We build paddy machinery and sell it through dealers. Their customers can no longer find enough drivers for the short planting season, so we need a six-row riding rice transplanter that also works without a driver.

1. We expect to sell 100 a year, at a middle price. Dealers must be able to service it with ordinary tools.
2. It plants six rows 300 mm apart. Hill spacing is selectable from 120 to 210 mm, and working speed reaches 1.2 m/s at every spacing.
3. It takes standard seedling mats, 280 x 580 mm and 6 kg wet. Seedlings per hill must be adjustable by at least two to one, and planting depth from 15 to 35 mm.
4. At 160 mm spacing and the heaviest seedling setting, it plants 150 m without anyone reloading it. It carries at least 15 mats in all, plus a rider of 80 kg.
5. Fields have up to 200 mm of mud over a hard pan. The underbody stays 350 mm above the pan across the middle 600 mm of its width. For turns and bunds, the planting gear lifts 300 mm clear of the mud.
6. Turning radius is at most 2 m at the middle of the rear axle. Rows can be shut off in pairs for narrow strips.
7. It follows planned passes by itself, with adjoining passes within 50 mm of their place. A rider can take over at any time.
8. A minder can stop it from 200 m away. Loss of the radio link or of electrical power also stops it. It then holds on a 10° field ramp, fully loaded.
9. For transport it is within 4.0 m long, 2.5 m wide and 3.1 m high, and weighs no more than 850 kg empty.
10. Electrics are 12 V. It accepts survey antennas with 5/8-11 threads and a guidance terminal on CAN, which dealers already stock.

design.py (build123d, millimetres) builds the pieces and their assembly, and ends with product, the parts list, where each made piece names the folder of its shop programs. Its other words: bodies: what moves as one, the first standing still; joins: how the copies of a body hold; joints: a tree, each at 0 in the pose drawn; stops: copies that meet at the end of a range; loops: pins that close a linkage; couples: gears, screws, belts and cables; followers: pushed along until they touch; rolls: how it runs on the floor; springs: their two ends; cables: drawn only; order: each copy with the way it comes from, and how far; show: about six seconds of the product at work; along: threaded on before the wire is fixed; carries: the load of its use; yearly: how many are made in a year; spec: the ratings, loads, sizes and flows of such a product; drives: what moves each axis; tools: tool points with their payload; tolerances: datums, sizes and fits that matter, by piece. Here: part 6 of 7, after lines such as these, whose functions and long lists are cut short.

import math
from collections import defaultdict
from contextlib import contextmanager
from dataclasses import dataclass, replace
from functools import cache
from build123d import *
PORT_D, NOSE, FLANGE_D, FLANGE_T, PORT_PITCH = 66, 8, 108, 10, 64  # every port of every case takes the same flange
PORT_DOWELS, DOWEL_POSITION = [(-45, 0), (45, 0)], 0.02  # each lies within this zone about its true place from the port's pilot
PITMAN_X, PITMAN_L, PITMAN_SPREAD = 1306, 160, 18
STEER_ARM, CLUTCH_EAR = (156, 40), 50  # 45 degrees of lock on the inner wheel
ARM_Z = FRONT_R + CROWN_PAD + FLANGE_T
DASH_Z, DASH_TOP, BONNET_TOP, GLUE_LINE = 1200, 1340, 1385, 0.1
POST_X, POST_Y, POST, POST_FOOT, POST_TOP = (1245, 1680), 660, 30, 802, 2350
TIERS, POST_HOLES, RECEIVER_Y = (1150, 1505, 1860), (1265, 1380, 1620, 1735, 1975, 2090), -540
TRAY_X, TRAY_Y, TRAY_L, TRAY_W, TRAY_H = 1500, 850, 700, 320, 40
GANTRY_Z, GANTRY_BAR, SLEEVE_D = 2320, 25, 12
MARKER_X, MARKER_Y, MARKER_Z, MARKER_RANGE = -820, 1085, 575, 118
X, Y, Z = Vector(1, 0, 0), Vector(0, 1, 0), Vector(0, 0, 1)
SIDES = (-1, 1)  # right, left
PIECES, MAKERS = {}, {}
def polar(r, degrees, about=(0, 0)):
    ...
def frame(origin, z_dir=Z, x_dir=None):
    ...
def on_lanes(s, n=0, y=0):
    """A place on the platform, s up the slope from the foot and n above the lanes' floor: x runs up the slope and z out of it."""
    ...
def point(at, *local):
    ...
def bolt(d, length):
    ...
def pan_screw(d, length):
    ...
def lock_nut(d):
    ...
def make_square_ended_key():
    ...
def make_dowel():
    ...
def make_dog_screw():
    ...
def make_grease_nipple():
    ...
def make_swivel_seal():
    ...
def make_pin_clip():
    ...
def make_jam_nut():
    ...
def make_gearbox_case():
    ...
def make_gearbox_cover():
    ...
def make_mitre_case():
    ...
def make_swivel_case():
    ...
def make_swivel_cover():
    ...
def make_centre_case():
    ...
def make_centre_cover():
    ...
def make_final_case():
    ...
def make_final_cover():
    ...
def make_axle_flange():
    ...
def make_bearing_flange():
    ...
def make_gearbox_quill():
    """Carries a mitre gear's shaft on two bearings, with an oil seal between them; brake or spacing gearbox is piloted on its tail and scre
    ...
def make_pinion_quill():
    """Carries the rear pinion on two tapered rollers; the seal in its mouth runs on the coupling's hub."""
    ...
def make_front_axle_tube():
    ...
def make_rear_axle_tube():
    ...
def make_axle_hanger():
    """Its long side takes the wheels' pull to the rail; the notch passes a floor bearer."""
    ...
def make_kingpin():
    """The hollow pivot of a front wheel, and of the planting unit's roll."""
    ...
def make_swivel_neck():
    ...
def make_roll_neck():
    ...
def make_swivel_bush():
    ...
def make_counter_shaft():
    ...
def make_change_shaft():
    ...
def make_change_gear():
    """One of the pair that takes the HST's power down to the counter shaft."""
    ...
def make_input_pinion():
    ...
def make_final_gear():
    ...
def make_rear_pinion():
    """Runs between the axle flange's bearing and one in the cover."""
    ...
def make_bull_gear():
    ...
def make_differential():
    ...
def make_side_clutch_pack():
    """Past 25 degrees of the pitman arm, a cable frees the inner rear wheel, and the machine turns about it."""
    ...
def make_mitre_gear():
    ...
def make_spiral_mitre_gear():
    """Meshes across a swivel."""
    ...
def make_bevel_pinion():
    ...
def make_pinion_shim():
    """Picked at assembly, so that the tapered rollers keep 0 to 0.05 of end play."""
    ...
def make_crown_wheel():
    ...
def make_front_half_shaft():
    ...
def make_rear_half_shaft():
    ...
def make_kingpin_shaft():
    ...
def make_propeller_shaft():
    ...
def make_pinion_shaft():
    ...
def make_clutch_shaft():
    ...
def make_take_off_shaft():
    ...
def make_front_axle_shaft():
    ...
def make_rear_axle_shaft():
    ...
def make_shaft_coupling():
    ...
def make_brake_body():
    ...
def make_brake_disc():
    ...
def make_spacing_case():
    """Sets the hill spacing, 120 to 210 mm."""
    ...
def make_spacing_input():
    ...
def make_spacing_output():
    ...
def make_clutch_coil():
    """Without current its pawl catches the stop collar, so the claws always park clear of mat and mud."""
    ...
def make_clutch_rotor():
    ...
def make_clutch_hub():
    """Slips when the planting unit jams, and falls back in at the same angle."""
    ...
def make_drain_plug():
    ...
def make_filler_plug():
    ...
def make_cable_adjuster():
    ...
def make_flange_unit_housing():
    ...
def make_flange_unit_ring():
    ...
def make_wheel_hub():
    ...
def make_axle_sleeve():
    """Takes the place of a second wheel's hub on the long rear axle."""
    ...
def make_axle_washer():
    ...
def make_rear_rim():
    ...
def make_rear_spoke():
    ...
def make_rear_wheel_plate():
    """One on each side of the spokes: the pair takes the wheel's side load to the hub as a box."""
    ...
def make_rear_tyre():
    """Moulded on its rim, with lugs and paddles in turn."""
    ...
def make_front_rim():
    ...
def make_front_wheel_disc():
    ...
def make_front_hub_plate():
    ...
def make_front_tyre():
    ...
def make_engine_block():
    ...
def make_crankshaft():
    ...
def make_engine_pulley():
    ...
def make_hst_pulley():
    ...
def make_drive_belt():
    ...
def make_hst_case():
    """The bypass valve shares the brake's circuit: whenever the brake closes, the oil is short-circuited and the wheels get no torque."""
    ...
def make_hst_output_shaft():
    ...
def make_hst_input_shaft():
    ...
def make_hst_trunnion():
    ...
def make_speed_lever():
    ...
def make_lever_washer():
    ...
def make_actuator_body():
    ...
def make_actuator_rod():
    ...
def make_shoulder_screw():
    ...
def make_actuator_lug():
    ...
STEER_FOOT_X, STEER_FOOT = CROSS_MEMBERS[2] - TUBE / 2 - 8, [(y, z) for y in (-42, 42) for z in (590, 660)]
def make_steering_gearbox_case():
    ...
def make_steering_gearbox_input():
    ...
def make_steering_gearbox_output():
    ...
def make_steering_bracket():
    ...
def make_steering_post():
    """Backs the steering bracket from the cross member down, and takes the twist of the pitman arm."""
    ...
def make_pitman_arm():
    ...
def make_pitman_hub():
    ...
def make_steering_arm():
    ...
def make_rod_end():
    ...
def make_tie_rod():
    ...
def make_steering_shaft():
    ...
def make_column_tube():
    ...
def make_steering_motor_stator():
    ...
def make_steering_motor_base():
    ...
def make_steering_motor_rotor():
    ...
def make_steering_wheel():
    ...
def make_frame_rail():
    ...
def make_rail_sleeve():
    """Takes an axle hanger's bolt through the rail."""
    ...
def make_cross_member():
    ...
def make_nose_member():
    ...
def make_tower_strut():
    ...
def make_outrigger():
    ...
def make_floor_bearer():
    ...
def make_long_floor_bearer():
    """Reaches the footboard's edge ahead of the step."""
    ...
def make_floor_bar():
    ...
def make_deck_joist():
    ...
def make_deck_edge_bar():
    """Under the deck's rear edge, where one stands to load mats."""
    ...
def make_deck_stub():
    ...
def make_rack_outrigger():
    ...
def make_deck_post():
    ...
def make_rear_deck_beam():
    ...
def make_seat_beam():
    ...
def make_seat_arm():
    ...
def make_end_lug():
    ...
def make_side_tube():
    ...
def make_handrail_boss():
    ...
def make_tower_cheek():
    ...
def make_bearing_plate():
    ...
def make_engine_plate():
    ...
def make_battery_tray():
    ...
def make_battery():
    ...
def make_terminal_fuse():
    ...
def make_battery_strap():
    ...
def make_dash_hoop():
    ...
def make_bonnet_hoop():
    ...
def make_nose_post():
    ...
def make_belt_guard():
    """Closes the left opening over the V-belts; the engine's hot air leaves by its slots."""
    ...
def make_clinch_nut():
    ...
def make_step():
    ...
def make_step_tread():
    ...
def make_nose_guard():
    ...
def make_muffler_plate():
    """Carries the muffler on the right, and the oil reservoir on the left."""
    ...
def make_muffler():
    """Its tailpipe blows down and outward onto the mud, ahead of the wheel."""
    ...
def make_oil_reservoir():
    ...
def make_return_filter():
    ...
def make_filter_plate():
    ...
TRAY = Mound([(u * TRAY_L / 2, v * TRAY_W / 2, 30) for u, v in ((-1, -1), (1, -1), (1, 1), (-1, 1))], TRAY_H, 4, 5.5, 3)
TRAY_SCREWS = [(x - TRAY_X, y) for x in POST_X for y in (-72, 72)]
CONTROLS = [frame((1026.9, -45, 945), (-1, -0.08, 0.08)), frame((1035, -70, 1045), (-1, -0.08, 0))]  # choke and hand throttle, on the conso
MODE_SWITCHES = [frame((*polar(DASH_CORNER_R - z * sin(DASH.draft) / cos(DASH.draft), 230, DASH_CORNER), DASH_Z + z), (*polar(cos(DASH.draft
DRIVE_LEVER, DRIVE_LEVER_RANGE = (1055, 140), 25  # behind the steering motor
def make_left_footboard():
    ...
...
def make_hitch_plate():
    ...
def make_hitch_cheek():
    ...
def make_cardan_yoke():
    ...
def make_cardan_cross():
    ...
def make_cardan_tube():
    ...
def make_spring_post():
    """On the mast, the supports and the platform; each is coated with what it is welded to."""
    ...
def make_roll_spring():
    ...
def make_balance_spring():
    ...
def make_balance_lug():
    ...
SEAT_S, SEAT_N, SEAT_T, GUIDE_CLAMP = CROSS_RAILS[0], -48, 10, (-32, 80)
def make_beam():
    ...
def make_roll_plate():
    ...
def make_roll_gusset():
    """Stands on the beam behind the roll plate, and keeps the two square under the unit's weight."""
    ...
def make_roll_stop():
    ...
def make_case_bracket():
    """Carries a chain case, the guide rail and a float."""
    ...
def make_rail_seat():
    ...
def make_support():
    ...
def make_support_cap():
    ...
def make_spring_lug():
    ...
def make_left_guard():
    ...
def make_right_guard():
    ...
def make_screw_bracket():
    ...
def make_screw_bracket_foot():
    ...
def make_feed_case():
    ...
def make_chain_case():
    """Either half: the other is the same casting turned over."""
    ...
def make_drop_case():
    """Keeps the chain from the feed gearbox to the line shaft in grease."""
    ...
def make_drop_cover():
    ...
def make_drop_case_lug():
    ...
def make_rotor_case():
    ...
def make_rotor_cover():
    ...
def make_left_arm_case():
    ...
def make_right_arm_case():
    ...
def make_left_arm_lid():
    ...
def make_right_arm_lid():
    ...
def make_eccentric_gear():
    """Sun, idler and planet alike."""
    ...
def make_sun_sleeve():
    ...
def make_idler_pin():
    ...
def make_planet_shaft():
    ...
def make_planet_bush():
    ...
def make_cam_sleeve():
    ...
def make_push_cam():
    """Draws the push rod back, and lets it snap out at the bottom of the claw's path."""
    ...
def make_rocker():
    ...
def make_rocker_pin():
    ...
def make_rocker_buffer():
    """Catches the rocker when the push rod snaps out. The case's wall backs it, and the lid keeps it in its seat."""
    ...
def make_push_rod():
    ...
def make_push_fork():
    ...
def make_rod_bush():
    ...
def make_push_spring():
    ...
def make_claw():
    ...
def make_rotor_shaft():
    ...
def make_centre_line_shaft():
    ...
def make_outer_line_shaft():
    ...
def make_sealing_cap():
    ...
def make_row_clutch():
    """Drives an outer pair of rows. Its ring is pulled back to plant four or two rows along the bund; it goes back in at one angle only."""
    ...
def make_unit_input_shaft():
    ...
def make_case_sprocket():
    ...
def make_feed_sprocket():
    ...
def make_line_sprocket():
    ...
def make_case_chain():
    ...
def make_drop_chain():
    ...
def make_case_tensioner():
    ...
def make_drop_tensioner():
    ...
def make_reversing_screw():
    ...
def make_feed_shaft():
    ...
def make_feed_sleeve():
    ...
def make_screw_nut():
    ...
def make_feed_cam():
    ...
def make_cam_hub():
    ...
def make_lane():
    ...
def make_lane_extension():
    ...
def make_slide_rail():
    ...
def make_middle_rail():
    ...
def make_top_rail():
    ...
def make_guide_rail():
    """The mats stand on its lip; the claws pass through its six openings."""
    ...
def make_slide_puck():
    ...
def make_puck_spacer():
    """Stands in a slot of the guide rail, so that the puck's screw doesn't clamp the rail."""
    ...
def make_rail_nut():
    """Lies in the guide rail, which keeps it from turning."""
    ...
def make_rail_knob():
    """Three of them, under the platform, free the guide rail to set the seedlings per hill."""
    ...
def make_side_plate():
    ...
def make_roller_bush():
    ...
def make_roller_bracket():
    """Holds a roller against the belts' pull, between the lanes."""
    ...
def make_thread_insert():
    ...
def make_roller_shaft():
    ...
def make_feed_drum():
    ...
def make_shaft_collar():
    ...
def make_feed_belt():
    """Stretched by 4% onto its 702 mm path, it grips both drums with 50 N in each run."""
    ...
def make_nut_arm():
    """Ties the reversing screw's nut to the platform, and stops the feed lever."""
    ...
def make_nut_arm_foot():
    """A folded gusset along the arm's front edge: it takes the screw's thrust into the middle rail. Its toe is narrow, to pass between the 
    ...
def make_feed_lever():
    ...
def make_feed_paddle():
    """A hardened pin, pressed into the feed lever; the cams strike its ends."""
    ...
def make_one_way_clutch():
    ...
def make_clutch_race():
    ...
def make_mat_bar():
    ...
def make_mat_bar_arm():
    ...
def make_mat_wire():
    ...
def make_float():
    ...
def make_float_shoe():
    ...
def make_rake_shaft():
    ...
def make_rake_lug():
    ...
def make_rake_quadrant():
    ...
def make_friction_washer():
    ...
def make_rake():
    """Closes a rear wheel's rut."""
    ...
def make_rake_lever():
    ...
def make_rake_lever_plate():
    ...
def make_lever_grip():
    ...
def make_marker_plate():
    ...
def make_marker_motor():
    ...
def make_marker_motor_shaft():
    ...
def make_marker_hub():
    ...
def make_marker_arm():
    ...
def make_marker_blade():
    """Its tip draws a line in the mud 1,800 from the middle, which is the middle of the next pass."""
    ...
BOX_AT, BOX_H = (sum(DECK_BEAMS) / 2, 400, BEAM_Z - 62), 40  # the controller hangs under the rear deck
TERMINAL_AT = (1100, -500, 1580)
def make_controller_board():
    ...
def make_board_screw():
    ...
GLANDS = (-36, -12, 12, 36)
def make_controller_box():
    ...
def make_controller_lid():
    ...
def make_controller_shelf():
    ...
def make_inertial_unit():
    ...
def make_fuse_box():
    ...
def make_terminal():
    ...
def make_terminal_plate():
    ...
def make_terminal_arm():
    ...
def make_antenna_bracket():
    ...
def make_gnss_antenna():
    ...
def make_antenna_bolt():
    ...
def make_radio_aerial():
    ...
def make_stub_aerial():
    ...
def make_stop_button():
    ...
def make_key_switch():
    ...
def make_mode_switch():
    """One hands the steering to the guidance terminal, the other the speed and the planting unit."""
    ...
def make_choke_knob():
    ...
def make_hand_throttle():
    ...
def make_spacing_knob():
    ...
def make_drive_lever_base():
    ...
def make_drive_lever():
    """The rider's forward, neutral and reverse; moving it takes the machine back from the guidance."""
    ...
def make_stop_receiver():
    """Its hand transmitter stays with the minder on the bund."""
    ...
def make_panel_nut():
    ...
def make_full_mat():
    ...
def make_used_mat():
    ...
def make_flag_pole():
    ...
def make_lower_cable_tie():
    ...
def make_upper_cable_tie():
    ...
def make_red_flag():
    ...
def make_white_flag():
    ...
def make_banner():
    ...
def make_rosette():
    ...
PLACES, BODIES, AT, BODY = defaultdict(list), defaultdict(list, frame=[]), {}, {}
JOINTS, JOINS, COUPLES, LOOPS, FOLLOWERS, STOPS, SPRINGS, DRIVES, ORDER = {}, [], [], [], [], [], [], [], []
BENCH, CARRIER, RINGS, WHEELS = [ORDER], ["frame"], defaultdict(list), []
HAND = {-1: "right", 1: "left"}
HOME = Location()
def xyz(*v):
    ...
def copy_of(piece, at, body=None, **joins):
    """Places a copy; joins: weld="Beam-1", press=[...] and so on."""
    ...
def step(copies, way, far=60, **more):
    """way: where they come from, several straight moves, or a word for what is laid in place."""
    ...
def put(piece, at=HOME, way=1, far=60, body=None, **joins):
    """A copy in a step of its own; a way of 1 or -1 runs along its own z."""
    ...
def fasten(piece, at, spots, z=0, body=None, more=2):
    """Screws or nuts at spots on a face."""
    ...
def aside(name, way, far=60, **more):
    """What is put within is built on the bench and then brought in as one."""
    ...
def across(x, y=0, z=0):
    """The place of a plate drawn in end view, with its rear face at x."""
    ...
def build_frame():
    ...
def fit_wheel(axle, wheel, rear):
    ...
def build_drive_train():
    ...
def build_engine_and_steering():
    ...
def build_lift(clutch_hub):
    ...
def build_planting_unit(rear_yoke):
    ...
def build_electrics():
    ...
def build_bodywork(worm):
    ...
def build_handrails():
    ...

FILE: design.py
def build_racks():
    for s in SIDES:
        with aside(f"{HAND[s]} rack", s * Y, 100):
            posts = {POST_X[0]: put("Rack post", frame((POST_X[0], s * POST_Y, POST_FOOT + 6), Z, -X))}
            ties = step([copy_of("Rack tie", frame((POST_X[0] + POST / 2, s * POST_Y, z - 10), X), weld=posts[POST_X[0]]) for z in TIERS], X)
            posts[POST_X[1]] = put("Rack post", frame((POST_X[1], s * POST_Y, POST_FOOT + 6), Z, -X), X, weld=ties)
            step([copy_of("Rack foot", Pos(x, s * POST_Y, POST_FOOT), weld=post) for x, post in posts.items()], -Z)
            step([copy_of("Tray arm", frame((x, s * (POST_Y + POST / 2), z - 10), s * Y, Z), weld=post) for x, post in posts.items() for z in TIERS], s * Y)
            put("Sight rod", frame((POST_X[0] + POST / 2 + SIGHT_ROD.d / 2, 0, 0), Z, s * X), X, weld=posts[POST_X[0]])
            if s < 0:
                arm = put("Terminal arm", HOME, Y, weld=posts[POST_X[0]])
                plate = put("Terminal plate", across(TERMINAL_AT[0] + 22, *TERMINAL_AT[1:]), -1, weld=arm)
            step([copy_of("Post cap", Pos(x, s * POST_Y, POST_TOP), press=post) for x, post in posts.items()], Z, 20)
        feet = [(x + u, s * POST_Y) for x in POST_X for u in (-42, 42)]
        fasten(bolt(8, 25), Pos(0, 0, POST_FOOT + 6), feet)
        fasten(lock_nut(8), frame((0, 0, POST_FOOT - 6), -Z), [(x, -y) for x, y in feet])
        for z in TIERS:
            put("Tray", Pos(TRAY_X, s * TRAY_Y, z))
            fasten(pan_screw(5, 16), Pos(TRAY_X, s * TRAY_Y, z + TRAY.wall), TRAY_SCREWS, more=50)
    put("Terminal", Pos(TERMINAL_AT), -X, 30)
    fasten(bolt(6, 12), AT[plate], [(0, -25), (0, 25)], 4)
    bars, ends = {}, [(s * POST_Y, GANTRY_Z) for s in SIDES]
    for x in POST_X:
        step([copy_of("Crush sleeve", frame((x + POST / 2 - 2, y, z), -X)) for y, z in ends], -X, 35)
        bars[x] = put("Gantry bar", frame((x - (POST + GANTRY_BAR) / 2, -POST_Y - POST / 2, GANTRY_Z), Y, X), -X)
    for s in SIDES:
        at = Pos(POST_X[1] + POST / 2, s * POST_Y, GANTRY_Z)
        with aside(f"{HAND[s]} antenna", X, 80):
            put("Antenna bracket", at)
            put("Gnss antenna", at * Pos(-22, 0, 52), far=20)
            put("Antenna bolt", at * Pos(-22, 0, 48) * Rot(180, 0, 0), far=25)
    for x, bracket in zip(POST_X, (0, 4)):
        fasten(bolt(8, 70), across(x + POST / 2 + bracket), ends)
        fasten(lock_nut(8), frame((x - POST / 2 - GANTRY_BAR, 0, 0), -X, -Y), ends)
    x = AT[bars[POST_X[0]]].position.X
    for piece, y in (("Radio aerial", 0), ("Stop receiver", RECEIVER_Y)):
        put(piece, Pos(x, y, GANTRY_Z + GANTRY_BAR / 2))
        fasten(bolt(6, 35), frame((x, y, GANTRY_Z - GANTRY_BAR / 2), -Z), [(0, 0)])
    x = AT[bars[POST_X[1]]].position.X
    put("Stub aerial", Pos(x, 90 - POST_Y, GANTRY_Z + GANTRY_BAR / 2), magnet=bars[POST_X[1]])
    put("Banner", Pos(x, 0, GANTRY_Z), "tied", tie=bars[POST_X[1]])


def build():
    build_frame()
    clutch_hub, front, rear = build_drive_train()
    worm = build_engine_and_steering()
    build_planting_unit(build_lift(clutch_hub))
    build_electrics()
    build_bodywork(worm)
    build_handrails()
    build_racks()
    for s in SIDES:
        fit_wheel(front[s], f"{HAND[s]} front wheel", False)
        fit_wheel(rear[s], "travel" if s > 0 else "right rear wheel", True)


build()

if __name__ == "__main__":
    assembly = Compound(children=[
        *[at * make_cross_member() for at in PLACES["Cross member"]],  # Cross member
        *[at * make_nose_member() for at in PLACES["Nose member"]],  # Nose member
        *[at * make_frame_rail() for at in PLACES["Frame rail"]],  # Frame rail
        *[at * make_floor_bar() for at in PLACES["Floor bar"]],  # Floor bar
        *[at * make_rail_sleeve() for at in PLACES["Rail sleeve"]],  # Rail sleeve
        *[at * make_tower_cheek() for at in PLACES["Tower cheek"]],  # Tower cheek
        *[at * make_bearing_plate() for at in PLACES["Bearing plate"]],  # Bearing plate
        *[at * make_tower_strut() for at in PLACES["Tower strut"]],  # Tower strut
        *[at * make_deck_post() for at in PLACES["Deck post"]],  # Deck post
        *[at * make_rear_deck_beam() for at in PLACES["Rear deck beam"]],  # Rear deck beam
        *[at * make_seat_beam() for at in PLACES["Seat beam"]],  # Seat beam
        *[at * make_deck_joist() for at in PLACES["Deck joist"]],  # Deck joist
        *[at * make_deck_stub() for at in PLACES["Deck stub"]],  # Deck stub
        *[at * make_deck_edge_bar() for at in PLACES["Deck edge bar"]],  # Deck edge bar
        *[at * make_controller_shelf() for at in PLACES["Controller shelf"]],  # Controller shelf
        *[at * make_actuator_lug() for at in PLACES["Actuator lug"]],  # Actuator lug
        *[at * make_steering_post() for at in PLACES["Steering post"]],  # Steering post
        *[at * make_steering_bracket() for at in PLACES["Steering bracket"]],  # Steering bracket
        *[at * make_engine_plate() for at in PLACES["Engine plate"]],  # Engine plate
        *[at * make_staff_lug() for at in PLACES["Staff lug"]],  # Staff lug
        *[at * make_dash_hoop() for at in PLACES["Dash hoop"]],  # Dash hoop
        *[at * make_bonnet_hoop() for at in PLACES["Bonnet hoop"]],  # Bonnet hoop
        *[at * make_nose_guard() for at in PLACES["Nose guard"]],  # Nose guard
        *[at * make_filter_plate() for at in PLACES["Filter plate"]],  # Filter plate
        *[at * make_nose_post() for at in PLACES["Nose post"]],  # Nose post
        *[at * make_seat_arm() for at in PLACES["Seat arm"]],  # Seat arm
        *[at * make_outrigger() for at in PLACES["Outrigger"]],  # Outrigger
        *[at * make_long_floor_bearer() for at in PLACES["Long floor bearer"]],  # Long floor bearer
        *[at * make_floor_bearer() for at in PLACES["Floor bearer"]],  # Floor bearer
        *[at * make_battery_tray() for at in PLACES["Battery tray"]],  # Battery tray
        *[at * make_end_lug() for at in PLACES["End lug"]],  # End lug
        *[at * make_side_tube() for at in PLACES["Side tube"]],  # Side tube
        *[at * make_handrail_boss() for at in PLACES["Handrail boss"]],  # Handrail boss
        *[at * make_step() for at in PLACES["Step"]],  # Step
        *[at * make_step_tread() for at in PLACES["Step tread"]],  # Step tread
        *[at * make_rack_outrigger() for at in PLACES["Rack outrigger"]],  # Rack outrigger
        *[at * make_muffler_plate() for at in PLACES["Muffler plate"]],  # Muffler plate
        *[at * MAKERS["Tube plug 80x40"]() for at in PLACES["Tube plug 80x40"]],  # Tube plug 80x40
        *[at * MAKERS["Tube plug 28"]() for at in PLACES["Tube plug 28"]],  # Tube plug 28
        *[at * make_gearbox_case() for at in PLACES["Gearbox case"]],  # Gearbox case
        *[at * MAKERS["Bearing 6004 outer"]() for at in PLACES["Bearing 6004 outer"]],  # Bearing 6004 outer
        *[at * MAKERS["Bearing 6004 inner"]() for at in PLACES["Bearing 6004 inner"]],  # Bearing 6004 inner
        *[at * make_differential() for at in PLACES["Differential"]],  # Differential
        *[at * make_final_gear() for at in PLACES["Final gear"]],  # Final gear
        *[at * make_counter_shaft() for at in PLACES["Counter shaft"]],  # Counter shaft
        *[at * make_mitre_gear() for at in PLACES["Mitre gear"]],  # Mitre gear
        *[at * MAKERS["Spring pin 6x32"]() for at in PLACES["Spring pin 6x32"]],  # Spring pin 6x32
        *[at * make_square_ended_key() for at in PLACES["Square ended key"]],  # Square ended key
        *[at * make_change_gear() for at in PLACES["Change gear"]],  # Change gear
        *[at * make_change_shaft() for at in PLACES["Change shaft"]],  # Change shaft
        *[at * MAKERS["Locating sleeve 12"]() for at in PLACES["Locating sleeve 12"]],  # Locating sleeve 12
        *[at * make_gearbox_cover() for at in PLACES["Gearbox cover"]],  # Gearbox cover
        *[at * MAKERS["Cap screw M8x30"]() for at in PLACES["Cap screw M8x30"]],  # Cap screw M8x30
        *[at * make_drain_plug() for at in PLACES["Drain plug"]],  # Drain plug
        *[at * make_filler_plug() for at in PLACES["Filler plug"]],  # Filler plug
        *[at * make_hst_case() for at in PLACES["Hst case"]],  # Hst case
        *[at * make_hst_output_shaft() for at in PLACES["Hst output shaft"]],  # Hst output shaft
        *[at * make_hst_input_shaft() for at in PLACES["Hst input shaft"]],  # Hst input shaft
        *[at * make_hst_trunnion() for at in PLACES["Hst trunnion"]],  # Hst trunnion
        *[at * make_input_pinion() for at in PLACES["Input pinion"]],  # Input pinion
        *[at * make_speed_lever() for at in PLACES["Speed lever"]],  # Speed lever
        *[at * make_lever_washer() for at in PLACES["Lever washer"]],  # Lever washer
        *[at * MAKERS["Bolt M6x16"]() for at in PLACES["Bolt M6x16"]],  # Bolt M6x16
        *[at * MAKERS["Bolt M8x100"]() for at in PLACES["Bolt M8x100"]],  # Bolt M8x100
        *[at * MAKERS["Key 6x28"]() for at in PLACES["Key 6x28"]],  # Key 6x28
        *[at * make_hst_pulley() for at in PLACES["Hst pulley"]],  # Hst pulley
        *[at * make_gearbox_quill() for at in PLACES["Gearbox quill"]],  # Gearbox quill
        *[at * MAKERS["Seal 20x28"]() for at in PLACES["Seal 20x28"]],  # Seal 20x28
        *[at * make_propeller_shaft() for at in PLACES["Propeller shaft"]],  # Propeller shaft
        *[at * MAKERS["Bolt M8x25"]() for at in PLACES["Bolt M8x25"]],  # Bolt M8x25
        *[at * make_brake_body() for at in PLACES["Brake body"]],  # Brake body
        *[at * make_brake_disc() for at in PLACES["Brake disc"]],  # Brake disc
        *[at * MAKERS["Cap screw M8x65"]() for at in PLACES["Cap screw M8x65"]],  # Cap screw M8x65
        *[at * make_clutch_shaft() for at in PLACES["Clutch shaft"]],  # Clutch shaft
        *[at * make_spacing_case() for at in PLACES["Spacing case"]],  # Spacing case
        *[at * make_spacing_input() for at in PLACES["Spacing input"]],  # Spacing input
        *[at * make_spacing_output() for at in PLACES["Spacing output"]],  # Spacing output
        *[at * MAKERS["Cap screw M8x130"]() for at in PLACES["Cap screw M8x130"]],  # Cap screw M8x130
        *[at * make_clutch_coil() for at in PLACES["Clutch coil"]],  # Clutch coil
        *[at * make_clutch_rotor() for at in PLACES["Clutch rotor"]],  # Clutch rotor
        *[at * make_clutch_hub() for at in PLACES["Clutch hub"]],  # Clutch hub
        *[at * make_axle_flange() for at in PLACES["Axle flange"]],  # Axle flange
        *[at * make_front_axle_tube() for at in PLACES["Front axle tube"]],  # Front axle tube
        *[at * make_axle_hanger() for at in PLACES["Axle hanger"]],  # Axle hanger
        *[at * make_front_half_shaft() for at in PLACES["Front half shaft"]],  # Front half shaft
        *[at * MAKERS["Key 6x40"]() for at in PLACES["Key 6x40"]],  # Key 6x40
        *[at * make_spiral_mitre_gear() for at in PLACES["Spiral mitre gear"]],  # Spiral mitre gear
        *[at * make_mitre_case() for at in PLACES["Mitre case"]],  # Mitre case
        *[at * make_dowel() for at in PLACES["Dowel"]],  # Dowel
        *[at * make_swivel_neck() for at in PLACES["Swivel neck"]],  # Swivel neck
        *[at * make_swivel_bush() for at in PLACES["Swivel bush"]],  # Swivel bush
        *[at * MAKERS["Bearing 32005 outer"]() for at in PLACES["Bearing 32005 outer"]],  # Bearing 32005 outer
        *[at * MAKERS["Bearing 32005 inner"]() for at in PLACES["Bearing 32005 inner"]],  # Bearing 32005 inner
        *[at * make_steering_arm() for at in PLACES["Steering arm"]],  # Steering arm
        *[at * make_kingpin() for at in PLACES["Kingpin"]],  # Kingpin
        *[at * make_swivel_seal() for at in PLACES["Swivel seal"]],  # Swivel seal
        *[at * make_dog_screw() for at in PLACES["Dog screw"]],  # Dog screw
        *[at * make_jam_nut() for at in PLACES["Jam nut"]],  # Jam nut
        *[at * make_grease_nipple() for at in PLACES["Grease nipple"]],  # Grease nipple
        *[at * make_kingpin_shaft() for at in PLACES["Kingpin shaft"]],  # Kingpin shaft
        *[at * make_pinion_shim() for at in PLACES["Pinion shim"]],  # Pinion shim
        *[at * make_bevel_pinion() for at in PLACES["Bevel pinion"]],  # Bevel pinion
        *[at * MAKERS["Spring pin 8x35"]() for at in PLACES["Spring pin 8x35"]],  # Spring pin 8x35
        *[at * make_swivel_case() for at in PLACES["Swivel case"]],  # Swivel case
        *[at * make_front_axle_shaft() for at in PLACES["Front axle shaft"]],  # Front axle shaft
        *[at * make_crown_wheel() for at in PLACES["Crown wheel"]],  # Crown wheel
        *[at * MAKERS["Spring pin 10x50"]() for at in PLACES["Spring pin 10x50"]],  # Spring pin 10x50
        *[at * make_swivel_cover() for at in PLACES["Swivel cover"]],  # Swivel cover
        *[at * MAKERS["Bearing 6206 outer"]() for at in PLACES["Bearing 6206 outer"]],  # Bearing 6206 outer
        *[at * MAKERS["Bearing 6206 inner"]() for at in PLACES["Bearing 6206 inner"]],  # Bearing 6206 inner
        *[at * MAKERS["Seal 40x55"]() for at in PLACES["Seal 40x55"]],  # Seal 40x55
        *[at * MAKERS["Bolt M8x35"]() for at in PLACES["Bolt M8x35"]],  # Bolt M8x35
        *[at * make_centre_case() for at in PLACES["Centre case"]],  # Centre case
        *[at * make_side_clutch_pack() for at in PLACES["Side clutch pack"]],  # Side clutch pack
        *[at * make_cable_adjuster() for at in PLACES["Cable adjuster"]],  # Cable adjuster
        *[at * make_centre_cover() for at in PLACES["Centre cover"]],  # Centre cover
        *[at * make_pinion_quill() for at in PLACES["Pinion quill"]],  # Pinion quill
        *[at * MAKERS["Seal 34x52"]() for at in PLACES["Seal 34x52"]],  # Seal 34x52
        *[at * make_pinion_shaft() for at in PLACES["Pinion shaft"]],  # Pinion shaft
        *[at * make_shaft_coupling() for at in PLACES["Shaft coupling"]],  # Shaft coupling
        *[at * make_rear_axle_tube() for at in PLACES["Rear axle tube"]],  # Rear axle tube
        *[at * make_rear_half_shaft() for at in PLACES["Rear half shaft"]],  # Rear half shaft
        *[at * make_rear_pinion() for at in PLACES["Rear pinion"]],  # Rear pinion
        *[at * make_final_case() for at in PLACES["Final case"]],  # Final case
        *[at * make_rear_axle_shaft() for at in PLACES["Rear axle shaft"]],  # Rear axle shaft
        *[at * MAKERS["Key 8x63"]() for at in PLACES["Key 8x63"]],  # Key 8x63
        *[at * make_bull_gear() for at in PLACES["Bull gear"]],  # Bull gear
        *[at * make_final_cover() for at in PLACES["Final cover"]],  # Final cover
        *[at * MAKERS["Bearing 6204 outer"]() for at in PLACES["Bearing 6204 outer"]],  # Bearing 6204 outer
        *[at * MAKERS["Bearing 6204 inner"]() for at in PLACES["Bearing 6204 inner"]],  # Bearing 6204 inner
        *[at * MAKERS["Bolt M10x65"]() for at in PLACES["Bolt M10x65"]],  # Bolt M10x65
        *[at * MAKERS["Lock nut M10"]() for at in PLACES["Lock nut M10"]],  # Lock nut M10
        *[at * make_actuator_body() for at in PLACES["Actuator body"]],  # Actuator body
        *[at * make_actuator_rod() for at in PLACES["Actuator rod"]],  # Actuator rod
        *[at * make_shoulder_screw() for at in PLACES["Shoulder screw"]],  # Shoulder screw
        *[at * make_steering_gearbox_case() for at in PLACES["Steering gearbox case"]],  # Steering gearbox case
        *[at * make_steering_gearbox_input() for at in PLACES["Steering gearbox input"]],  # Steering gearbox input
        *[at * make_steering_gearbox_output() for at in PLACES["Steering gearbox output"]],  # Steering gearbox output
        *[at * make_pitman_arm() for at in PLACES["Pitman arm"]],  # Pitman arm
        *[at * make_pitman_hub() for at in PLACES["Pitman hub"]],  # Pitman hub
        *[at * MAKERS["Bolt M10x25"]() for at in PLACES["Bolt M10x25"]],  # Bolt M10x25
        *[at * make_tie_rod() for at in PLACES["Tie rod"]],  # Tie rod
        *[at * make_rod_end() for at in PLACES["Rod end"]],  # Rod end
        *[at * make_engine_block() for at in PLACES["Engine block"]],  # Engine block
        *[at * make_crankshaft() for at in PLACES["Crankshaft"]],  # Crankshaft
        *[at * MAKERS["Key 8x28"]() for at in PLACES["Key 8x28"]],  # Key 8x28
        *[at * make_engine_pulley() for at in PLACES["Engine pulley"]],  # Engine pulley
        *[at * MAKERS["Washer M10"]() for at in PLACES["Washer M10"]],  # Washer M10
        *[at * make_drive_belt() for at in PLACES["Drive belt"]],  # Drive belt
        *[at * make_muffler() for at in PLACES["Muffler"]],  # Muffler
        *[at * MAKERS["Bolt M8x20"]() for at in PLACES["Bolt M8x20"]],  # Bolt M8x20
        *[at * make_oil_reservoir() for at in PLACES["Oil reservoir"]],  # Oil reservoir
        *[at * make_return_filter() for at in PLACES["Return filter"]],  # Return filter
        *[at * make_flange_unit_housing() for at in PLACES["Flange unit housing"]],  # Flange unit housing
        *[at * make_flange_unit_ring() for at in PLACES["Flange unit ring"]],  # Flange unit ring
        *[at * make_take_off_shaft() for at in PLACES["Take off shaft"]],  # Take off shaft
        *[at * make_cardan_yoke() for at in PLACES["Cardan yoke"]],  # Cardan yoke
        *[at * make_cardan_cross() for at in PLACES["Cardan cross"]],  # Cardan cross
        *[at * make_cardan_tube() for at in PLACES["Cardan tube"]],  # Cardan tube
        *[at * make_upper_link_web() for at in PLACES["Upper link web"]],  # Upper link web
        *[at * make_upper_link() for at in PLACES["Upper link"]],  # Upper link
        *[at * make_link_bush() for at in PLACES["Link bush"]],  # Link bush
        *[at * make_ram_barrel() for at in PLACES["Ram barrel"]],  # Ram barrel
        *[at * make_ram_rod() for at in PLACES["Ram rod"]],  # Ram rod
        *[at * make_crank_pin() for at in PLACES["Crank pin"]],  # Crank pin
        *[at * make_long_pin() for at in PLACES["Long pin"]],  # Long pin
        *[at * make_pin_clip() for at in PLACES["Pin clip"]],  # Pin clip
        *[at * make_lower_link_tie() for at in PLACES["Lower link tie"]],  # Lower link tie
        *[at * make_lower_link() for at in PLACES["Lower link"]],  # Lower link
        *[at * make_tilt_sensor() for at in PLACES["Tilt sensor"]],  # Tilt sensor
        *[at * MAKERS["Button screw M5x16"]() for at in PLACES["Button screw M5x16"]],  # Button screw M5x16
        *[at * MAKERS["Lock nut M5"]() for at in PLACES["Lock nut M5"]],  # Lock nut M5
        *[at * make_short_pin() for at in PLACES["Short pin"]],  # Short pin
        *[at * make_lift_valve() for at in PLACES["Lift valve"]],  # Lift valve
        *[at * MAKERS["Cap screw M6x50"]() for at in PLACES["Cap screw M6x50"]],  # Cap screw M6x50
        *[at * make_beam() for at in PLACES["Beam"]],  # Beam
        *[at * make_roll_plate() for at in PLACES["Roll plate"]],  # Roll plate
        *[at * make_roll_gusset() for at in PLACES["Roll gusset"]],  # Roll gusset
        *[at * make_roll_stop() for at in PLACES["Roll stop"]],  # Roll stop
        *[at * make_case_bracket() for at in PLACES["Case bracket"]],  # Case bracket
        *[at * make_rail_seat() for at in PLACES["Rail seat"]],  # Rail seat
        *[at * make_screw_bracket_foot() for at in PLACES["Screw bracket foot"]],  # Screw bracket foot
        *[at * make_drop_case_lug() for at in PLACES["Drop case lug"]],  # Drop case lug
        *[at * make_support() for at in PLACES["Support"]],  # Support
        *[at * make_support_cap() for at in PLACES["Support cap"]],  # Support cap
        *[at * make_spring_lug() for at in PLACES["Spring lug"]],  # Spring lug
        *[at * make_spring_post() for at in PLACES["Spring post"]],  # Spring post
        *[at * make_right_guard() for at in PLACES["Right guard"]],  # Right guard
        *[at * make_rake_lug() for at in PLACES["Rake lug"]],  # Rake lug
        *[at * make_marker_plate() for at in PLACES["Marker plate"]],  # Marker plate
        *[at * make_left_guard() for at in PLACES["Left guard"]],  # Left guard
        *[at * MAKERS["Tube plug 60x60"]() for at in PLACES["Tube plug 60x60"]],  # Tube plug 60x60
        *[at * MAKERS["Tube plug 25"]() for at in PLACES["Tube plug 25"]],  # Tube plug 25
        *[at * make_roll_neck() for at in PLACES["Roll neck"]],  # Roll neck
        *[at * make_unit_input_shaft() for at in PLACES["Unit input shaft"]],  # Unit input shaft
        *[at * make_feed_case() for at in PLACES["Feed case"]],  # Feed case
        *[at * make_feed_shaft() for at in PLACES["Feed shaft"]],  # Feed shaft
        *[at * make_bearing_flange() for at in PLACES["Bearing flange"]],  # Bearing flange
        *[at * make_feed_sleeve() for at in PLACES["Feed sleeve"]],  # Feed sleeve
        *[at * make_chain_case() for at in PLACES["Chain case"]],  # Chain case
        *[at * make_rotor_shaft() for at in PLACES["Rotor shaft"]],  # Rotor shaft
        *[at * make_case_sprocket() for at in PLACES["Case sprocket"]],  # Case sprocket
        *[at * make_centre_line_shaft() for at in PLACES["Centre line shaft"]],  # Centre line shaft
        *[at * make_case_tensioner() for at in PLACES["Case tensioner"]],  # Case tensioner
        *[at * make_case_chain() for at in PLACES["Case chain"]],  # Case chain
        *[at * MAKERS["Locating sleeve 10"]() for at in PLACES["Locating sleeve 10"]],  # Locating sleeve 10
        *[at * MAKERS["Cap screw M6x20"]() for at in PLACES["Cap screw M6x20"]],  # Cap screw M6x20
        *[at * make_sun_sleeve() for at in PLACES["Sun sleeve"]],  # Sun sleeve
        *[at * make_rotor_case() for at in PLACES["Rotor case"]],  # Rotor case
        *[at * MAKERS["Seal 22x30"]() for at in PLACES["Seal 22x30"]],  # Seal 22x30
        *[at * make_planet_bush() for at in PLACES["Planet bush"]],  # Planet bush
        *[at * make_idler_pin() for at in PLACES["Idler pin"]],  # Idler pin
        *[at * MAKERS["Locating sleeve 8"]() for at in PLACES["Locating sleeve 8"]],  # Locating sleeve 8

        *[at * MAKERS["Key 3x6"]() for at in PLACES["Key 3x6"]],  # Key 3x6
        *[at * make_eccentric_gear() for at in PLACES["Eccentric gear"]],  # Eccentric gear
        *[at * make_planet_shaft() for at in PLACES["Planet shaft"]],  # Planet shaft
        *[at * make_rotor_cover() for at in PLACES["Rotor cover"]],  # Rotor cover
        *[at * make_cam_sleeve() for at in PLACES["Cam sleeve"]],  # Cam sleeve
        *[at * MAKERS["Spring pin 4x10"]() for at in PLACES["Spring pin 4x10"]],  # Spring pin 4x10
        *[at * MAKERS["Cap screw M5x20"]() for at in PLACES["Cap screw M5x20"]],  # Cap screw M5x20
        *[at * make_right_arm_case() for at in PLACES["Right arm case"]],  # Right arm case
        *[at * make_rocker_buffer() for at in PLACES["Rocker buffer"]],  # Rocker buffer
        *[at * make_push_spring() for at in PLACES["Push spring"]],  # Push spring
        *[at * make_rod_bush() for at in PLACES["Rod bush"]],  # Rod bush
        *[at * make_push_rod() for at in PLACES["Push rod"]],  # Push rod
        *[at * make_push_fork() for at in PLACES["Push fork"]],  # Push fork
        *[at * make_claw() for at in PLACES["Claw"]],  # Claw
        *[at * MAKERS["Cap screw M5x8"]() for at in PLACES["Cap screw M5x8"]],  # Cap screw M5x8
        *[at * make_push_cam() for at in PLACES["Push cam"]],  # Push cam
        *[at * make_rocker() for at in PLACES["Rocker"]],  # Rocker
        *[at * make_rocker_pin() for at in PLACES["Rocker pin"]],  # Rocker pin
        *[at * make_right_arm_lid() for at in PLACES["Right arm lid"]],  # Right arm lid
        *[at * MAKERS["Spring pin 5x28"]() for at in PLACES["Spring pin 5x28"]],  # Spring pin 5x28
        *[at * make_left_arm_case() for at in PLACES["Left arm case"]],  # Left arm case
        *[at * make_left_arm_lid() for at in PLACES["Left arm lid"]],  # Left arm lid
        *[at * make_drop_case() for at in PLACES["Drop case"]],  # Drop case
        *[at * make_line_sprocket() for at in PLACES["Line sprocket"]],  # Line sprocket
        *[at * make_feed_sprocket() for at in PLACES["Feed sprocket"]],  # Feed sprocket
        *[at * make_drop_tensioner() for at in PLACES["Drop tensioner"]],  # Drop tensioner
        *[at * make_drop_chain() for at in PLACES["Drop chain"]],  # Drop chain
        *[at * make_drop_cover() for at in PLACES["Drop cover"]],  # Drop cover
        *[at * make_sealing_cap() for at in PLACES["Sealing cap"]],  # Sealing cap
        *[at * make_outer_line_shaft() for at in PLACES["Outer line shaft"]],  # Outer line shaft
        *[at * make_row_clutch() for at in PLACES["Row clutch"]],  # Row clutch
        *[at * make_guide_rail() for at in PLACES["Guide rail"]],  # Guide rail
        *[at * make_rail_nut() for at in PLACES["Rail nut"]],  # Rail nut
        *[at * make_rail_knob() for at in PLACES["Rail knob"]],  # Rail knob
        *[at * make_puck_spacer() for at in PLACES["Puck spacer"]],  # Puck spacer
        *[at * make_slide_puck() for at in PLACES["Slide puck"]],  # Slide puck
        *[at * make_lane() for at in PLACES["Lane"]],  # Lane
        *[at * make_middle_rail() for at in PLACES["Middle rail"]],  # Middle rail
        *[at * make_balance_lug() for at in PLACES["Balance lug"]],  # Balance lug
        *[at * MAKERS["Tapping screw 6x16"]() for at in PLACES["Tapping screw 6x16"]],  # Tapping screw 6x16
        *[at * make_slide_rail() for at in PLACES["Slide rail"]],  # Slide rail
        *[at * make_top_rail() for at in PLACES["Top rail"]],  # Top rail
        *[at * MAKERS["Tapping screw 5x10"]() for at in PLACES["Tapping screw 5x10"]],  # Tapping screw 5x10
        *[at * make_lane_extension() for at in PLACES["Lane extension"]],  # Lane extension
        *[at * MAKERS["Tapping screw 5x16"]() for at in PLACES["Tapping screw 5x16"]],  # Tapping screw 5x16
        *[at * make_roller_shaft() for at in PLACES["Roller shaft"]],  # Roller shaft
        *[at * make_feed_drum() for at in PLACES["Feed drum"]],  # Feed drum
        *[at * MAKERS["Spring pin 5x35"]() for at in PLACES["Spring pin 5x35"]],  # Spring pin 5x35
        *[at * make_roller_bracket() for at in PLACES["Roller bracket"]],  # Roller bracket
        *[at * make_roller_bush() for at in PLACES["Roller bush"]],  # Roller bush
        *[at * make_shaft_collar() for at in PLACES["Shaft collar"]],  # Shaft collar
        *[at * MAKERS["Set screw M6x6"]() for at in PLACES["Set screw M6x6"]],  # Set screw M6x6
        *[at * make_reversing_screw() for at in PLACES["Reversing screw"]],  # Reversing screw
        *[at * make_screw_nut() for at in PLACES["Screw nut"]],  # Screw nut
        *[at * make_nut_arm() for at in PLACES["Nut arm"]],  # Nut arm
        *[at * MAKERS["Bolt M6x12"]() for at in PLACES["Bolt M6x12"]],  # Bolt M6x12
        *[at * make_nut_arm_foot() for at in PLACES["Nut arm foot"]],  # Nut arm foot
        *[at * make_cam_hub() for at in PLACES["Cam hub"]],  # Cam hub
        *[at * make_feed_cam() for at in PLACES["Feed cam"]],  # Feed cam
        *[at * make_feed_lever() for at in PLACES["Feed lever"]],  # Feed lever
        *[at * make_feed_paddle() for at in PLACES["Feed paddle"]],  # Feed paddle
        *[at * make_one_way_clutch() for at in PLACES["One way clutch"]],  # One way clutch
        *[at * make_clutch_race() for at in PLACES["Clutch race"]],  # Clutch race
        *[at * make_feed_belt() for at in PLACES["Feed belt"]],  # Feed belt
        *[at * make_side_plate() for at in PLACES["Side plate"]],  # Side plate
        *[at * make_thread_insert() for at in PLACES["Thread insert"]],  # Thread insert
        *[at * MAKERS["Tapping screw 6x25"]() for at in PLACES["Tapping screw 6x25"]],  # Tapping screw 6x25
        *[at * make_used_mat() for at in PLACES["Used mat"]],  # Used mat
        *[at * make_full_mat() for at in PLACES["Full mat"]],  # Full mat
        *[at * make_mat_bar() for at in PLACES["Mat bar"]],  # Mat bar
        *[at * make_mat_bar_arm() for at in PLACES["Mat bar arm"]],  # Mat bar arm
        *[at * make_mat_wire() for at in PLACES["Mat wire"]],  # Mat wire
        *[at * make_screw_bracket() for at in PLACES["Screw bracket"]],  # Screw bracket
        *[at * make_float() for at in PLACES["Float"]],  # Float
        *[at * make_float_shoe() for at in PLACES["Float shoe"]],  # Float shoe
        *[at * MAKERS["Washer M8"]() for at in PLACES["Washer M8"]],  # Washer M8
        *[at * MAKERS["Bolt M8x50"]() for at in PLACES["Bolt M8x50"]],  # Bolt M8x50
        *[at * MAKERS["Lock nut M8"]() for at in PLACES["Lock nut M8"]],  # Lock nut M8
        *[at * make_rake() for at in PLACES["Rake"]],  # Rake
        *[at * make_rake_shaft() for at in PLACES["Rake shaft"]],  # Rake shaft
        *[at * make_friction_washer() for at in PLACES["Friction washer"]],  # Friction washer
        *[at * make_rake_quadrant() for at in PLACES["Rake quadrant"]],  # Rake quadrant
        *[at * make_rake_lever_plate() for at in PLACES["Rake lever plate"]],  # Rake lever plate
        *[at * make_rake_lever() for at in PLACES["Rake lever"]],  # Rake lever
        *[at * make_lever_grip() for at in PLACES["Lever grip"]],  # Lever grip
        *[at * make_marker_motor() for at in PLACES["Marker motor"]],  # Marker motor
        *[at * make_marker_motor_shaft() for at in PLACES["Marker motor shaft"]],  # Marker motor shaft
        *[at * make_marker_hub() for at in PLACES["Marker hub"]],  # Marker hub
        *[at * make_marker_arm() for at in PLACES["Marker arm"]],  # Marker arm
        *[at * make_marker_blade() for at in PLACES["Marker blade"]],  # Marker blade
        *[at * make_hitch_plate() for at in PLACES["Hitch plate"]],  # Hitch plate
        *[at * make_hitch_cheek() for at in PLACES["Hitch cheek"]],  # Hitch cheek
        *[at * make_balance_spring() for at in PLACES["Balance spring"]],  # Balance spring
        *[at * make_roll_spring() for at in PLACES["Roll spring"]],  # Roll spring
        *[at * make_controller_box() for at in PLACES["Controller box"]],  # Controller box
        *[at * make_controller_board() for at in PLACES["Controller board"]],  # Controller board
        *[at * make_board_screw() for at in PLACES["Board screw"]],  # Board screw
        *[at * make_controller_lid() for at in PLACES["Controller lid"]],  # Controller lid
        *[at * MAKERS["Button screw M4x12"]() for at in PLACES["Button screw M4x12"]],  # Button screw M4x12
        *[at * make_inertial_unit() for at in PLACES["Inertial unit"]],  # Inertial unit
        *[at * make_fuse_box() for at in PLACES["Fuse box"]],  # Fuse box
        *[at * make_battery() for at in PLACES["Battery"]],  # Battery
        *[at * make_terminal_fuse() for at in PLACES["Terminal fuse"]],  # Terminal fuse
        *[at * make_battery_strap() for at in PLACES["Battery strap"]],  # Battery strap
        *[at * make_right_footboard() for at in PLACES["Right footboard"]],  # Right footboard
        *[at * make_left_footboard() for at in PLACES["Left footboard"]],  # Left footboard
        *[at * make_belt_guard() for at in PLACES["Belt guard"]],  # Belt guard
        *[at * make_clinch_nut() for at in PLACES["Clinch nut"]],  # Clinch nut
        *[at * make_fuel_tank() for at in PLACES["Fuel tank"]],  # Fuel tank
        *[at * make_rear_deck() for at in PLACES["Rear deck"]],  # Rear deck
        *[at * make_service_hatch() for at in PLACES["Service hatch"]],  # Service hatch
        *[at * make_seat_box() for at in PLACES["Seat box"]],  # Seat box
        *[at * make_kick_panel() for at in PLACES["Kick panel"]],  # Kick panel
        *[at * make_seat_bracket() for at in PLACES["Seat bracket"]],  # Seat bracket
        *[at * make_seat() for at in PLACES["Seat"]],  # Seat
        *[at * make_steering_shaft() for at in PLACES["Steering shaft"]],  # Steering shaft
        *[at * make_column_tube() for at in PLACES["Column tube"]],  # Column tube
        *[at * MAKERS["Set screw M8x8"]() for at in PLACES["Set screw M8x8"]],  # Set screw M8x8
        *[at * make_right_console() for at in PLACES["Right console"]],  # Right console
        *[at * make_choke_knob() for at in PLACES["Choke knob"]],  # Choke knob
        *[at * make_hand_throttle() for at in PLACES["Hand throttle"]],  # Hand throttle
        *[at * make_left_console() for at in PLACES["Left console"]],  # Left console
        *[at * make_spacing_knob() for at in PLACES["Spacing knob"]],  # Spacing knob
        *[at * make_pedal_base() for at in PLACES["Pedal base"]],  # Pedal base
        *[at * make_pedal_lever() for at in PLACES["Pedal lever"]],  # Pedal lever
        *[at * make_dash() for at in PLACES["Dash"]],  # Dash
        *[at * make_stop_button() for at in PLACES["Stop button"]],  # Stop button
        *[at * make_panel_nut() for at in PLACES["Panel nut"]],  # Panel nut
        *[at * make_key_switch() for at in PLACES["Key switch"]],  # Key switch
        *[at * make_drive_lever_base() for at in PLACES["Drive lever base"]],  # Drive lever base
        *[at * make_drive_lever() for at in PLACES["Drive lever"]],  # Drive lever
        *[at * make_mode_switch() for at in PLACES["Mode switch"]],  # Mode switch
        *[at * make_steering_motor_stator() for at in PLACES["Steering motor stator"]],  # Steering motor stator
        *[at * make_steering_motor_base() for at in PLACES["Steering motor base"]],  # Steering motor base
        *[at * make_steering_motor_rotor() for at in PLACES["Steering motor rotor"]],  # Steering motor rotor
        *[at * make_steering_wheel() for at in PLACES["Steering wheel"]],  # Steering wheel
        *[at * make_nose_cowl() for at in PLACES["Nose cowl"]],  # Nose cowl
        *[at * make_bonnet() for at in PLACES["Bonnet"]],  # Bonnet
        *[at * make_hood() for at in PLACES["Hood"]],  # Hood
        *[at * make_centre_marker() for at in PLACES["Centre marker"]],  # Centre marker
        *[at * make_rosette() for at in PLACES["Rosette"]],  # Rosette
        *[at * make_staff_collar() for at in PLACES["Staff collar"]],  # Staff collar
        *[at * MAKERS["Set screw M4x4"]() for at in PLACES["Set screw M4x4"]],  # Set screw M4x4
        *[at * make_back_rail() for at in PLACES["Back rail"]],  # Back rail
        *[at * make_handrail() for at in PLACES["Handrail"]],  # Handrail
        *[at * make_handrail_sleeve() for at in PLACES["Handrail sleeve"]],  # Handrail sleeve
        *[at * make_handrail_spacer() for at in PLACES["Handrail spacer"]],  # Handrail spacer
        *[at * make_basket_rod() for at in PLACES["Basket rod"]],  # Basket rod
        *[at * make_basket_hook() for at in PLACES["Basket hook"]],  # Basket hook
        *[at * make_flag_pole() for at in PLACES["Flag pole"]],  # Flag pole
        *[at * make_lower_cable_tie() for at in PLACES["Lower cable tie"]],  # Lower cable tie
        *[at * make_upper_cable_tie() for at in PLACES["Upper cable tie"]],  # Upper cable tie
        *[at * make_white_flag() for at in PLACES["White flag"]],  # White flag
        *[at * make_red_flag() for at in PLACES["Red flag"]],  # Red flag
        *[at * make_rack_post() for at in PLACES["Rack post"]],  # Rack post
        *[at * make_rack_tie() for at in PLACES["Rack tie"]],  # Rack tie
        *[at * make_rack_foot() for at in PLACES["Rack foot"]],  # Rack foot
        *[at * make_tray_arm() for at in PLACES["Tray arm"]],  # Tray arm
        *[at * make_sight_rod() for at in PLACES["Sight rod"]],  # Sight rod
        *[at * make_terminal_arm() for at in PLACES["Terminal arm"]],  # Terminal arm
        *[at * make_terminal_plate() for at in PLACES["Terminal plate"]],  # Terminal plate
        *[at * make_post_cap() for at in PLACES["Post cap"]],  # Post cap
        *[at * make_tray() for at in PLACES["Tray"]],  # Tray
        *[at * make_terminal() for at in PLACES["Terminal"]],  # Terminal
        *[at * make_crush_sleeve() for at in PLACES["Crush sleeve"]],  # Crush sleeve
        *[at * make_gantry_bar() for at in PLACES["Gantry bar"]],  # Gantry bar
        *[at * make_antenna_bracket() for at in PLACES["Antenna bracket"]],  # Antenna bracket
        *[at * make_gnss_antenna() for at in PLACES["Gnss antenna"]],  # Gnss antenna
        *[at * make_antenna_bolt() for at in PLACES["Antenna bolt"]],  # Antenna bolt
        *[at * MAKERS["Bolt M8x70"]() for at in PLACES["Bolt M8x70"]],  # Bolt M8x70
        *[at * make_radio_aerial() for at in PLACES["Radio aerial"]],  # Radio aerial
        *[at * MAKERS["Bolt M6x35"]() for at in PLACES["Bolt M6x35"]],  # Bolt M6x35
        *[at * make_stop_receiver() for at in PLACES["Stop receiver"]],  # Stop receiver
        *[at * make_stub_aerial() for at in PLACES["Stub aerial"]],  # Stub aerial
        *[at * make_banner() for at in PLACES["Banner"]],  # Banner
        *[at * make_wheel_hub() for at in PLACES["Wheel hub"]],  # Wheel hub
        *[at * make_front_wheel_disc() for at in PLACES["Front wheel disc"]],  # Front wheel disc
        *[at * make_front_hub_plate() for at in PLACES["Front hub plate"]],  # Front hub plate
        *[at * make_front_rim() for at in PLACES["Front rim"]],  # Front rim
        *[at * make_front_tyre() for at in PLACES["Front tyre"]],  # Front tyre
        *[at * make_axle_washer() for at in PLACES["Axle washer"]],  # Axle washer
        *[at * MAKERS["Bolt M12x25"]() for at in PLACES["Bolt M12x25"]],  # Bolt M12x25
        *[at * make_rear_wheel_plate() for at in PLACES["Rear wheel plate"]],  # Rear wheel plate
        *[at * make_rear_spoke() for at in PLACES["Rear spoke"]],  # Rear spoke
        *[at * make_rear_rim() for at in PLACES["Rear rim"]],  # Rear rim
        *[at * make_rear_tyre() for at in PLACES["Rear tyre"]],  # Rear tyre
        *[at * make_axle_sleeve() for at in PLACES["Axle sleeve"]],  # Axle sleeve
    ])


def cable(d, *points, finish="black rubber"):
    """A cable through points: (x, y, z) on the frame, or (body, x, y, z)."""
    stations = [(p[0] if len(p) > 3 else "frame", Vector(p[-3:])) for p in points]
    spots = [spot for _, spot in stations]
    legs = [(b - a).normalized() for a, b in zip(spots, spots[1:])]
    ways = [(a + b).normalized() for a, b in zip(legs[:1] + legs, legs + legs[-1:])]
    return {"d": d, "finish": finish, "through": [[body, xyz(spot), xyz(way)] for (body, spot), way in zip(stations, ways)]}


def gland(k):
    """From the controller's terminals out through one of its glands."""
    return [(BOX_AT[0] + 1.6 * GLANDS[k], BOX_AT[1] + y, BOX_AT[2] + 24) for y in (-48, -95)]


def marker_lead(s):
    return [(20, s * 85, 1025), (-60, s * 75, 1022), ("upper link", -220, s * 58, 972), ("upper link", -560, s * 58, 880), ("hitch", -670, s * 80, 855), ("hitch", -690, s * 100, 760),
            ("levelling", -780, s * 170, 560), ("levelling", -785, s * 300, 470), ("levelling", -785, s * 560, 472),
            ("levelling", -840, s * 770, 490), ("levelling", MARKER_X - 26, s * 865, MARKER_Z - 8), ("levelling", MARKER_X - 26, s * 915, MARKER_Z)]


def aerial_lead(k):
    """From the terminal, round a coil of spare length, and up the right rear post."""
    y = -POST_Y + 20 + 6 * k
    coil = [(x, y + 10 + turn / 18, z) for turn in range(0, 226, 45) for x, z in [polar(88 + 3 * k, 115 - turn, (1275, 1578))]]
    return [(1122, -585 - 8 * k, 1600 + 8 * k), (1160, -590 - 8 * k, 1620 + 8 * k), (1200, y + 15, 1645 + 4 * k), *coil, (1195, y + 12, 1570), (1212, y + 2, 1720), (1220, y, 1820), (1220, y, 2030), (1220, y, 2200)]


def side_clutch_cable(s):
    """From an ear of the pitman arm through its stop in the steering bracket, and back over the front axle."""
    y, z = s * CLUTCH_EAR, ARM_Z + 14
    return [("pitman arm", PITMAN_X, y, z - 1), *[(STEER_FOOT_X + u, y, z) for u in (-30, 15, 40)], (1560, s * 95, 480), (1520, s * 185, 550), (1380, s * 235, 610), (1080, s * 235, 628), (850, s * 225, 628)]


def dowelled_port(x, face, pilot_d, way):
    """Holds a port's two dowel holes to its face and pilot; the holes run from the face along way, and the pilot lies under it."""
    return {"datums": [[x, PORT_DOWELS[1][0], face], [x + pilot_d / 2, 0, face - NOSE / 2]],
            "features": [{"at": [x + u, v, face + 5 * way], "d": 8, "size": "H7", "position": DOWEL_POSITION} for u, v in PORT_DOWELS]}


RED, HOSE = "red rubber", 14

product = {
    "name": "Driverless six-row rice transplanter",
    "yearly": 100,
    "pieces": {name: PIECES[name] for name in PLACES},
    "bodies": dict(BODIES),
    "joins": JOINS,
    "joints": list(JOINTS.values()),
    "stops": STOPS,
    "loops": LOOPS,
    "couples": COUPLES,
    "followers": FOLLOWERS,
    "springs": SPRINGS,
    "drives": DRIVES,
    "tools": [{"on": "Guide rail-1", "at": xyz(on_lanes(SEAT_S).position), "payload_kg": 72}],  # twelve wet mats
    "rolls": {"along": [1, 0, 0], "wheels": WHEELS, "driven_by": "travel"},
    # Supply: 12 V from the 45 Ah battery, charged with 25 A by the engine's generator; 150 A to the starter; all else behind the 60 A fuse on its terminal.
    # Key switch, stop button and the radio stop's contacts lie in series with the coil of the 80 A stop relay: it feeds the drives and the ignition.
    # Relay rail, 12 V 52 A: steering motor 20 A peak (own driver and encoder, on CAN), the controller 27 A peak, and the oil cooler's fan 5 A on its thermostat.
    # Controller: 5 V 0.3 A for its processor and sensors; H-bridges for the speed actuator (5 A) and both marker motors (6 A each);
    #   low-side switches for the planting clutch (2.5 A), the lift valve's two coils (2 A), and the brake (2 A) with the HST's bypass valve (1.3 A) in parallel;
    #   inputs for the actuator's potentiometer, the steering angle sensor and the pedal's signal contact;
    #   CAN to the guidance terminal, the rider's drive lever, the inertial unit, both tilt sensors and the steering motor.
    # The pedal's NC switch lies in series with brake and bypass valve: pedal, stop loop or a dead controller take the drive off and close the brake together.
    #   The controller then runs the actuator to neutral, and feeds that circuit again only from there; the engine so always starts without drive.
    # Key rail, 12 V 3 A: guidance terminal (both GNSS antennas, radio and mobile aerials), radio stop, drive lever, inertial unit and tilt sensors.
    "cables": [
        cable(9, (542, -318, 797), (541, -302, 795), (534, -282, 780), (490, -230, 765), (440, -100, 690), (400, 100, 690), (300, 215, 800), (270, 230, 960), (230, 420, 1005), (200, 670, 1010), (185, 672, 1050), (185, 641, 1052), finish=RED),  # battery to fuse box
        cable(9, (576, -330, 807), (592, -326, 816), (630, -314, 802), (675, -292, 778), (760, -225, 770), (1300, -200, 780), (1600, -180, 785), (1700, -120, 785), (1760, -80, 835), (1755, -50, 910), (1710, -35, 952), (1678, -12, 960), (1673, 20, 960), finish=RED),  # battery to starter
        cable(9, (576, -510, 807), (590, -490, 818), (650, -400, 812), (700, -325, 825), (700, -285, 830)),  # battery to frame
        cable(8, *gland(3), (275, 282, 1050), (300, 330, 1050), (300, 430, 1051), (300, 540, 1052), (270, 600, 1058), (222, 605, 1058)),  # supply and CAN, fuse box to controller
        *[cable(4, tuple(Vector(BOX_AT) + (x, 40, 24)), tuple(Vector(BOX_AT) + (x, 10, 33)), *gland(k)) for x, k in ((-56, 0), (22, 2), (50, 3))],  # CAN, pedal and sensor plugs
        cable(5, (145, 520, 1045), (100, 525, 1045), (100, 595, 1050), (143, 600, 1055)),  # inertial unit
        cable(10, (165, 641, 1052), (165, 675, 1048), (170, 665, 1008), (250, 400, 1005), (285, 200, 950), (330, 150, 790), (450, 80, 788), (600, -90, 788), (850, -130, 790), (1130, -170, 800), (1230, -170, 900), (1220, -170, 1100), (1140, -170, 1230), (1130, -170, 1295)),  # main loom to the stop button
        cable(6, (1220, -170, 1100), (1235, -60, 1180), (1225, 80, 1200), (1140, 165, 1240), (1130, 170, 1300)),  # key switch
        *[cable(4, (1220, -170, 1100), (1150, -160, 1190), *(tuple(point(at, 0, 0, z)) for z in (-60, -32))) for at in MODE_SWITCHES],
        *[cable(5, *(tuple(point(at, 0, 0, z)) for z in (-24, -70)), (1220, -80, z), (1340, -70, z + 20), (1423, -30, z + 20)) for at, z in zip(CONTROLS, (990, 1050))],  # choke and throttle
        cable(7, (1230, -170, 900), (1300, -165, 930), (1390, -120, 980), (1423, -100, 980)),  # ignition and generator
        cable(8, (195, 641, 1062), (195, 690, 1056), (185, 675, 1000), (262, 400, 1000), (297, 200, 945), (342, 150, 780), (450, 65, 776), (600, -105, 776), (850, -145, 778), (1160, -230, 775), (1205, -400, 775), (1205, -580, 765), (1212, -638, 830), (1218, -645, 1000), (1218, -645, 1400), (1216, -642, 1460), (1200, -620, 1530), (1160, -585, 1550), (1122, -580, 1550)),  # to the terminal
        cable(8, (1105, -480, 1492), (1105, -470, 1440), (1105, -380, 1385), (1085, -200, 1400), (1050, -130, 1420), (1047, -90, 1432)),  # steering motor
        cable(5, *aerial_lead(0), (1250, -635, 2290), (1420, -640, 2300), (1600, -640, 2292), (1630, -645, 2350), (1656, -660, 2385)),  # right GNSS antenna
        cable(5, *aerial_lead(1), (1228, -625, 2270), (1238, -580, 2298), (1238, -450, 2300), (1238, 0, 2300), (1238, 450, 2300), (1245, 590, 2298), (1300, 630, 2295), (1600, 640, 2292), (1630, 645, 2350), (1656, 660, 2385)),  # left GNSS antenna
        cable(5, *aerial_lead(2), (1212, -620, 2260), (1197, -570, 2300), (1195, -300, 2325), (1205, -60, 2342), (1217, -14, 2342)),  # radio aerial
        cable(3, *aerial_lead(3), (1260, -615, 2280), (1450, -620, 2310), (1600, -575, 2338), (1643, -570, 2338)),  # mobile aerial
        *[cable(6, *gland(0), (110, 200, 1050), *[(75, 70, 1050), (72, -60, 1050)] * (s < 0), *marker_lead(s)) for s in SIDES],  # marker motors
        cable(5, *gland(1), (200, 220, 1040), (275, 110, 960), (270, 75, 925), (235, 73, 920)),  # lift valve
        cable(4, *gland(1), (130, 190, 1020), (70, 110, 935), (-15, 100, 892), (-110, 80, 825), ("lower link", -200, 20, 775), ("lower link", -271, 0, 741)),  # tilt sensor on the links
        cable(4, ("lower link", -300, 0, 733), ("lower link", -400, 40, 715), ("lower link", -560, 85, 670), ("hitch", -690, 110, 620), ("levelling", -790, 130, 490), ("levelling", -802, 122, 420), ("levelling", -803, 114, 365), ("levelling", -822, 102, 336),
              ("levelling", -880, 80, 325), ("levelling", -960, 24, 322), ("float 2", -1130, 27, 318), ("float 2", -1185, 30, 300), ("float 2", -1207, 32, 285)),  # on to the centre float's
        cable(9, *gland(2), (215, 230, 1020), (260, 195, 880), (360, 180, 785), (700, 150, 775), (820, 150, 780), (850, 170, 815), (815, 173, 824)),  # loom to the speed actuator
        cable(5, (360, 180, 785), (470, 90, 765), (600, -70, 762), (675, -95, 740), (692, -66, 730)),  # planting clutch
        cable(5, (700, 150, 775), (770, 135, 700), (815, 100, 590), (818, 60, 580)),  # brake
        cable(5, (822, 59, 591), (832, 100, 612), (900, 136, 690), (950, 140, 705)),  # bypass valve, in parallel with the brake
        cable(4, (700, 150, 775), (800, 170, 700), (950, 190, 645), (1230, 160, 635), (1306, 110, 625), (1306, 75, 620)),  # steering angle sensor
        cable(5, (1000, -340, 905), (988, -340, 890), (988, -340, 870), (985, -338, 810), (900, -325, 770), (810, -300, 720), (790, -200, 620), (808, -100, 582), (818, -60, 580)),  # the pedal's switch, in series with both coils
        cable(4, (810, -300, 720), (720, -200, 745), (600, -70, 762)),  # its signal contact
        cable(5, (1140, 165, 1240), (1065, 142, 1262), (*DRIVE_LEVER, DASH_TOP - 40)),  # drive lever
        cable(5, (1218, -645, 1400), (1220, -665, 1500), (1222, -668, 1700), (1222, -668, 2200), (1192, -635, 2285), (1195, -605, 2345), (1217, -585, 2355)),  # radio stop
        cable(5, (1130, -170, 800), (1400, -140, 770), (1520, -60, 740), (1520, 180, 715), (1485, 290, 695), (1480, 420, 680), (1505, 522, 667), (1563, 535, 665)),  # the oil cooler's fan
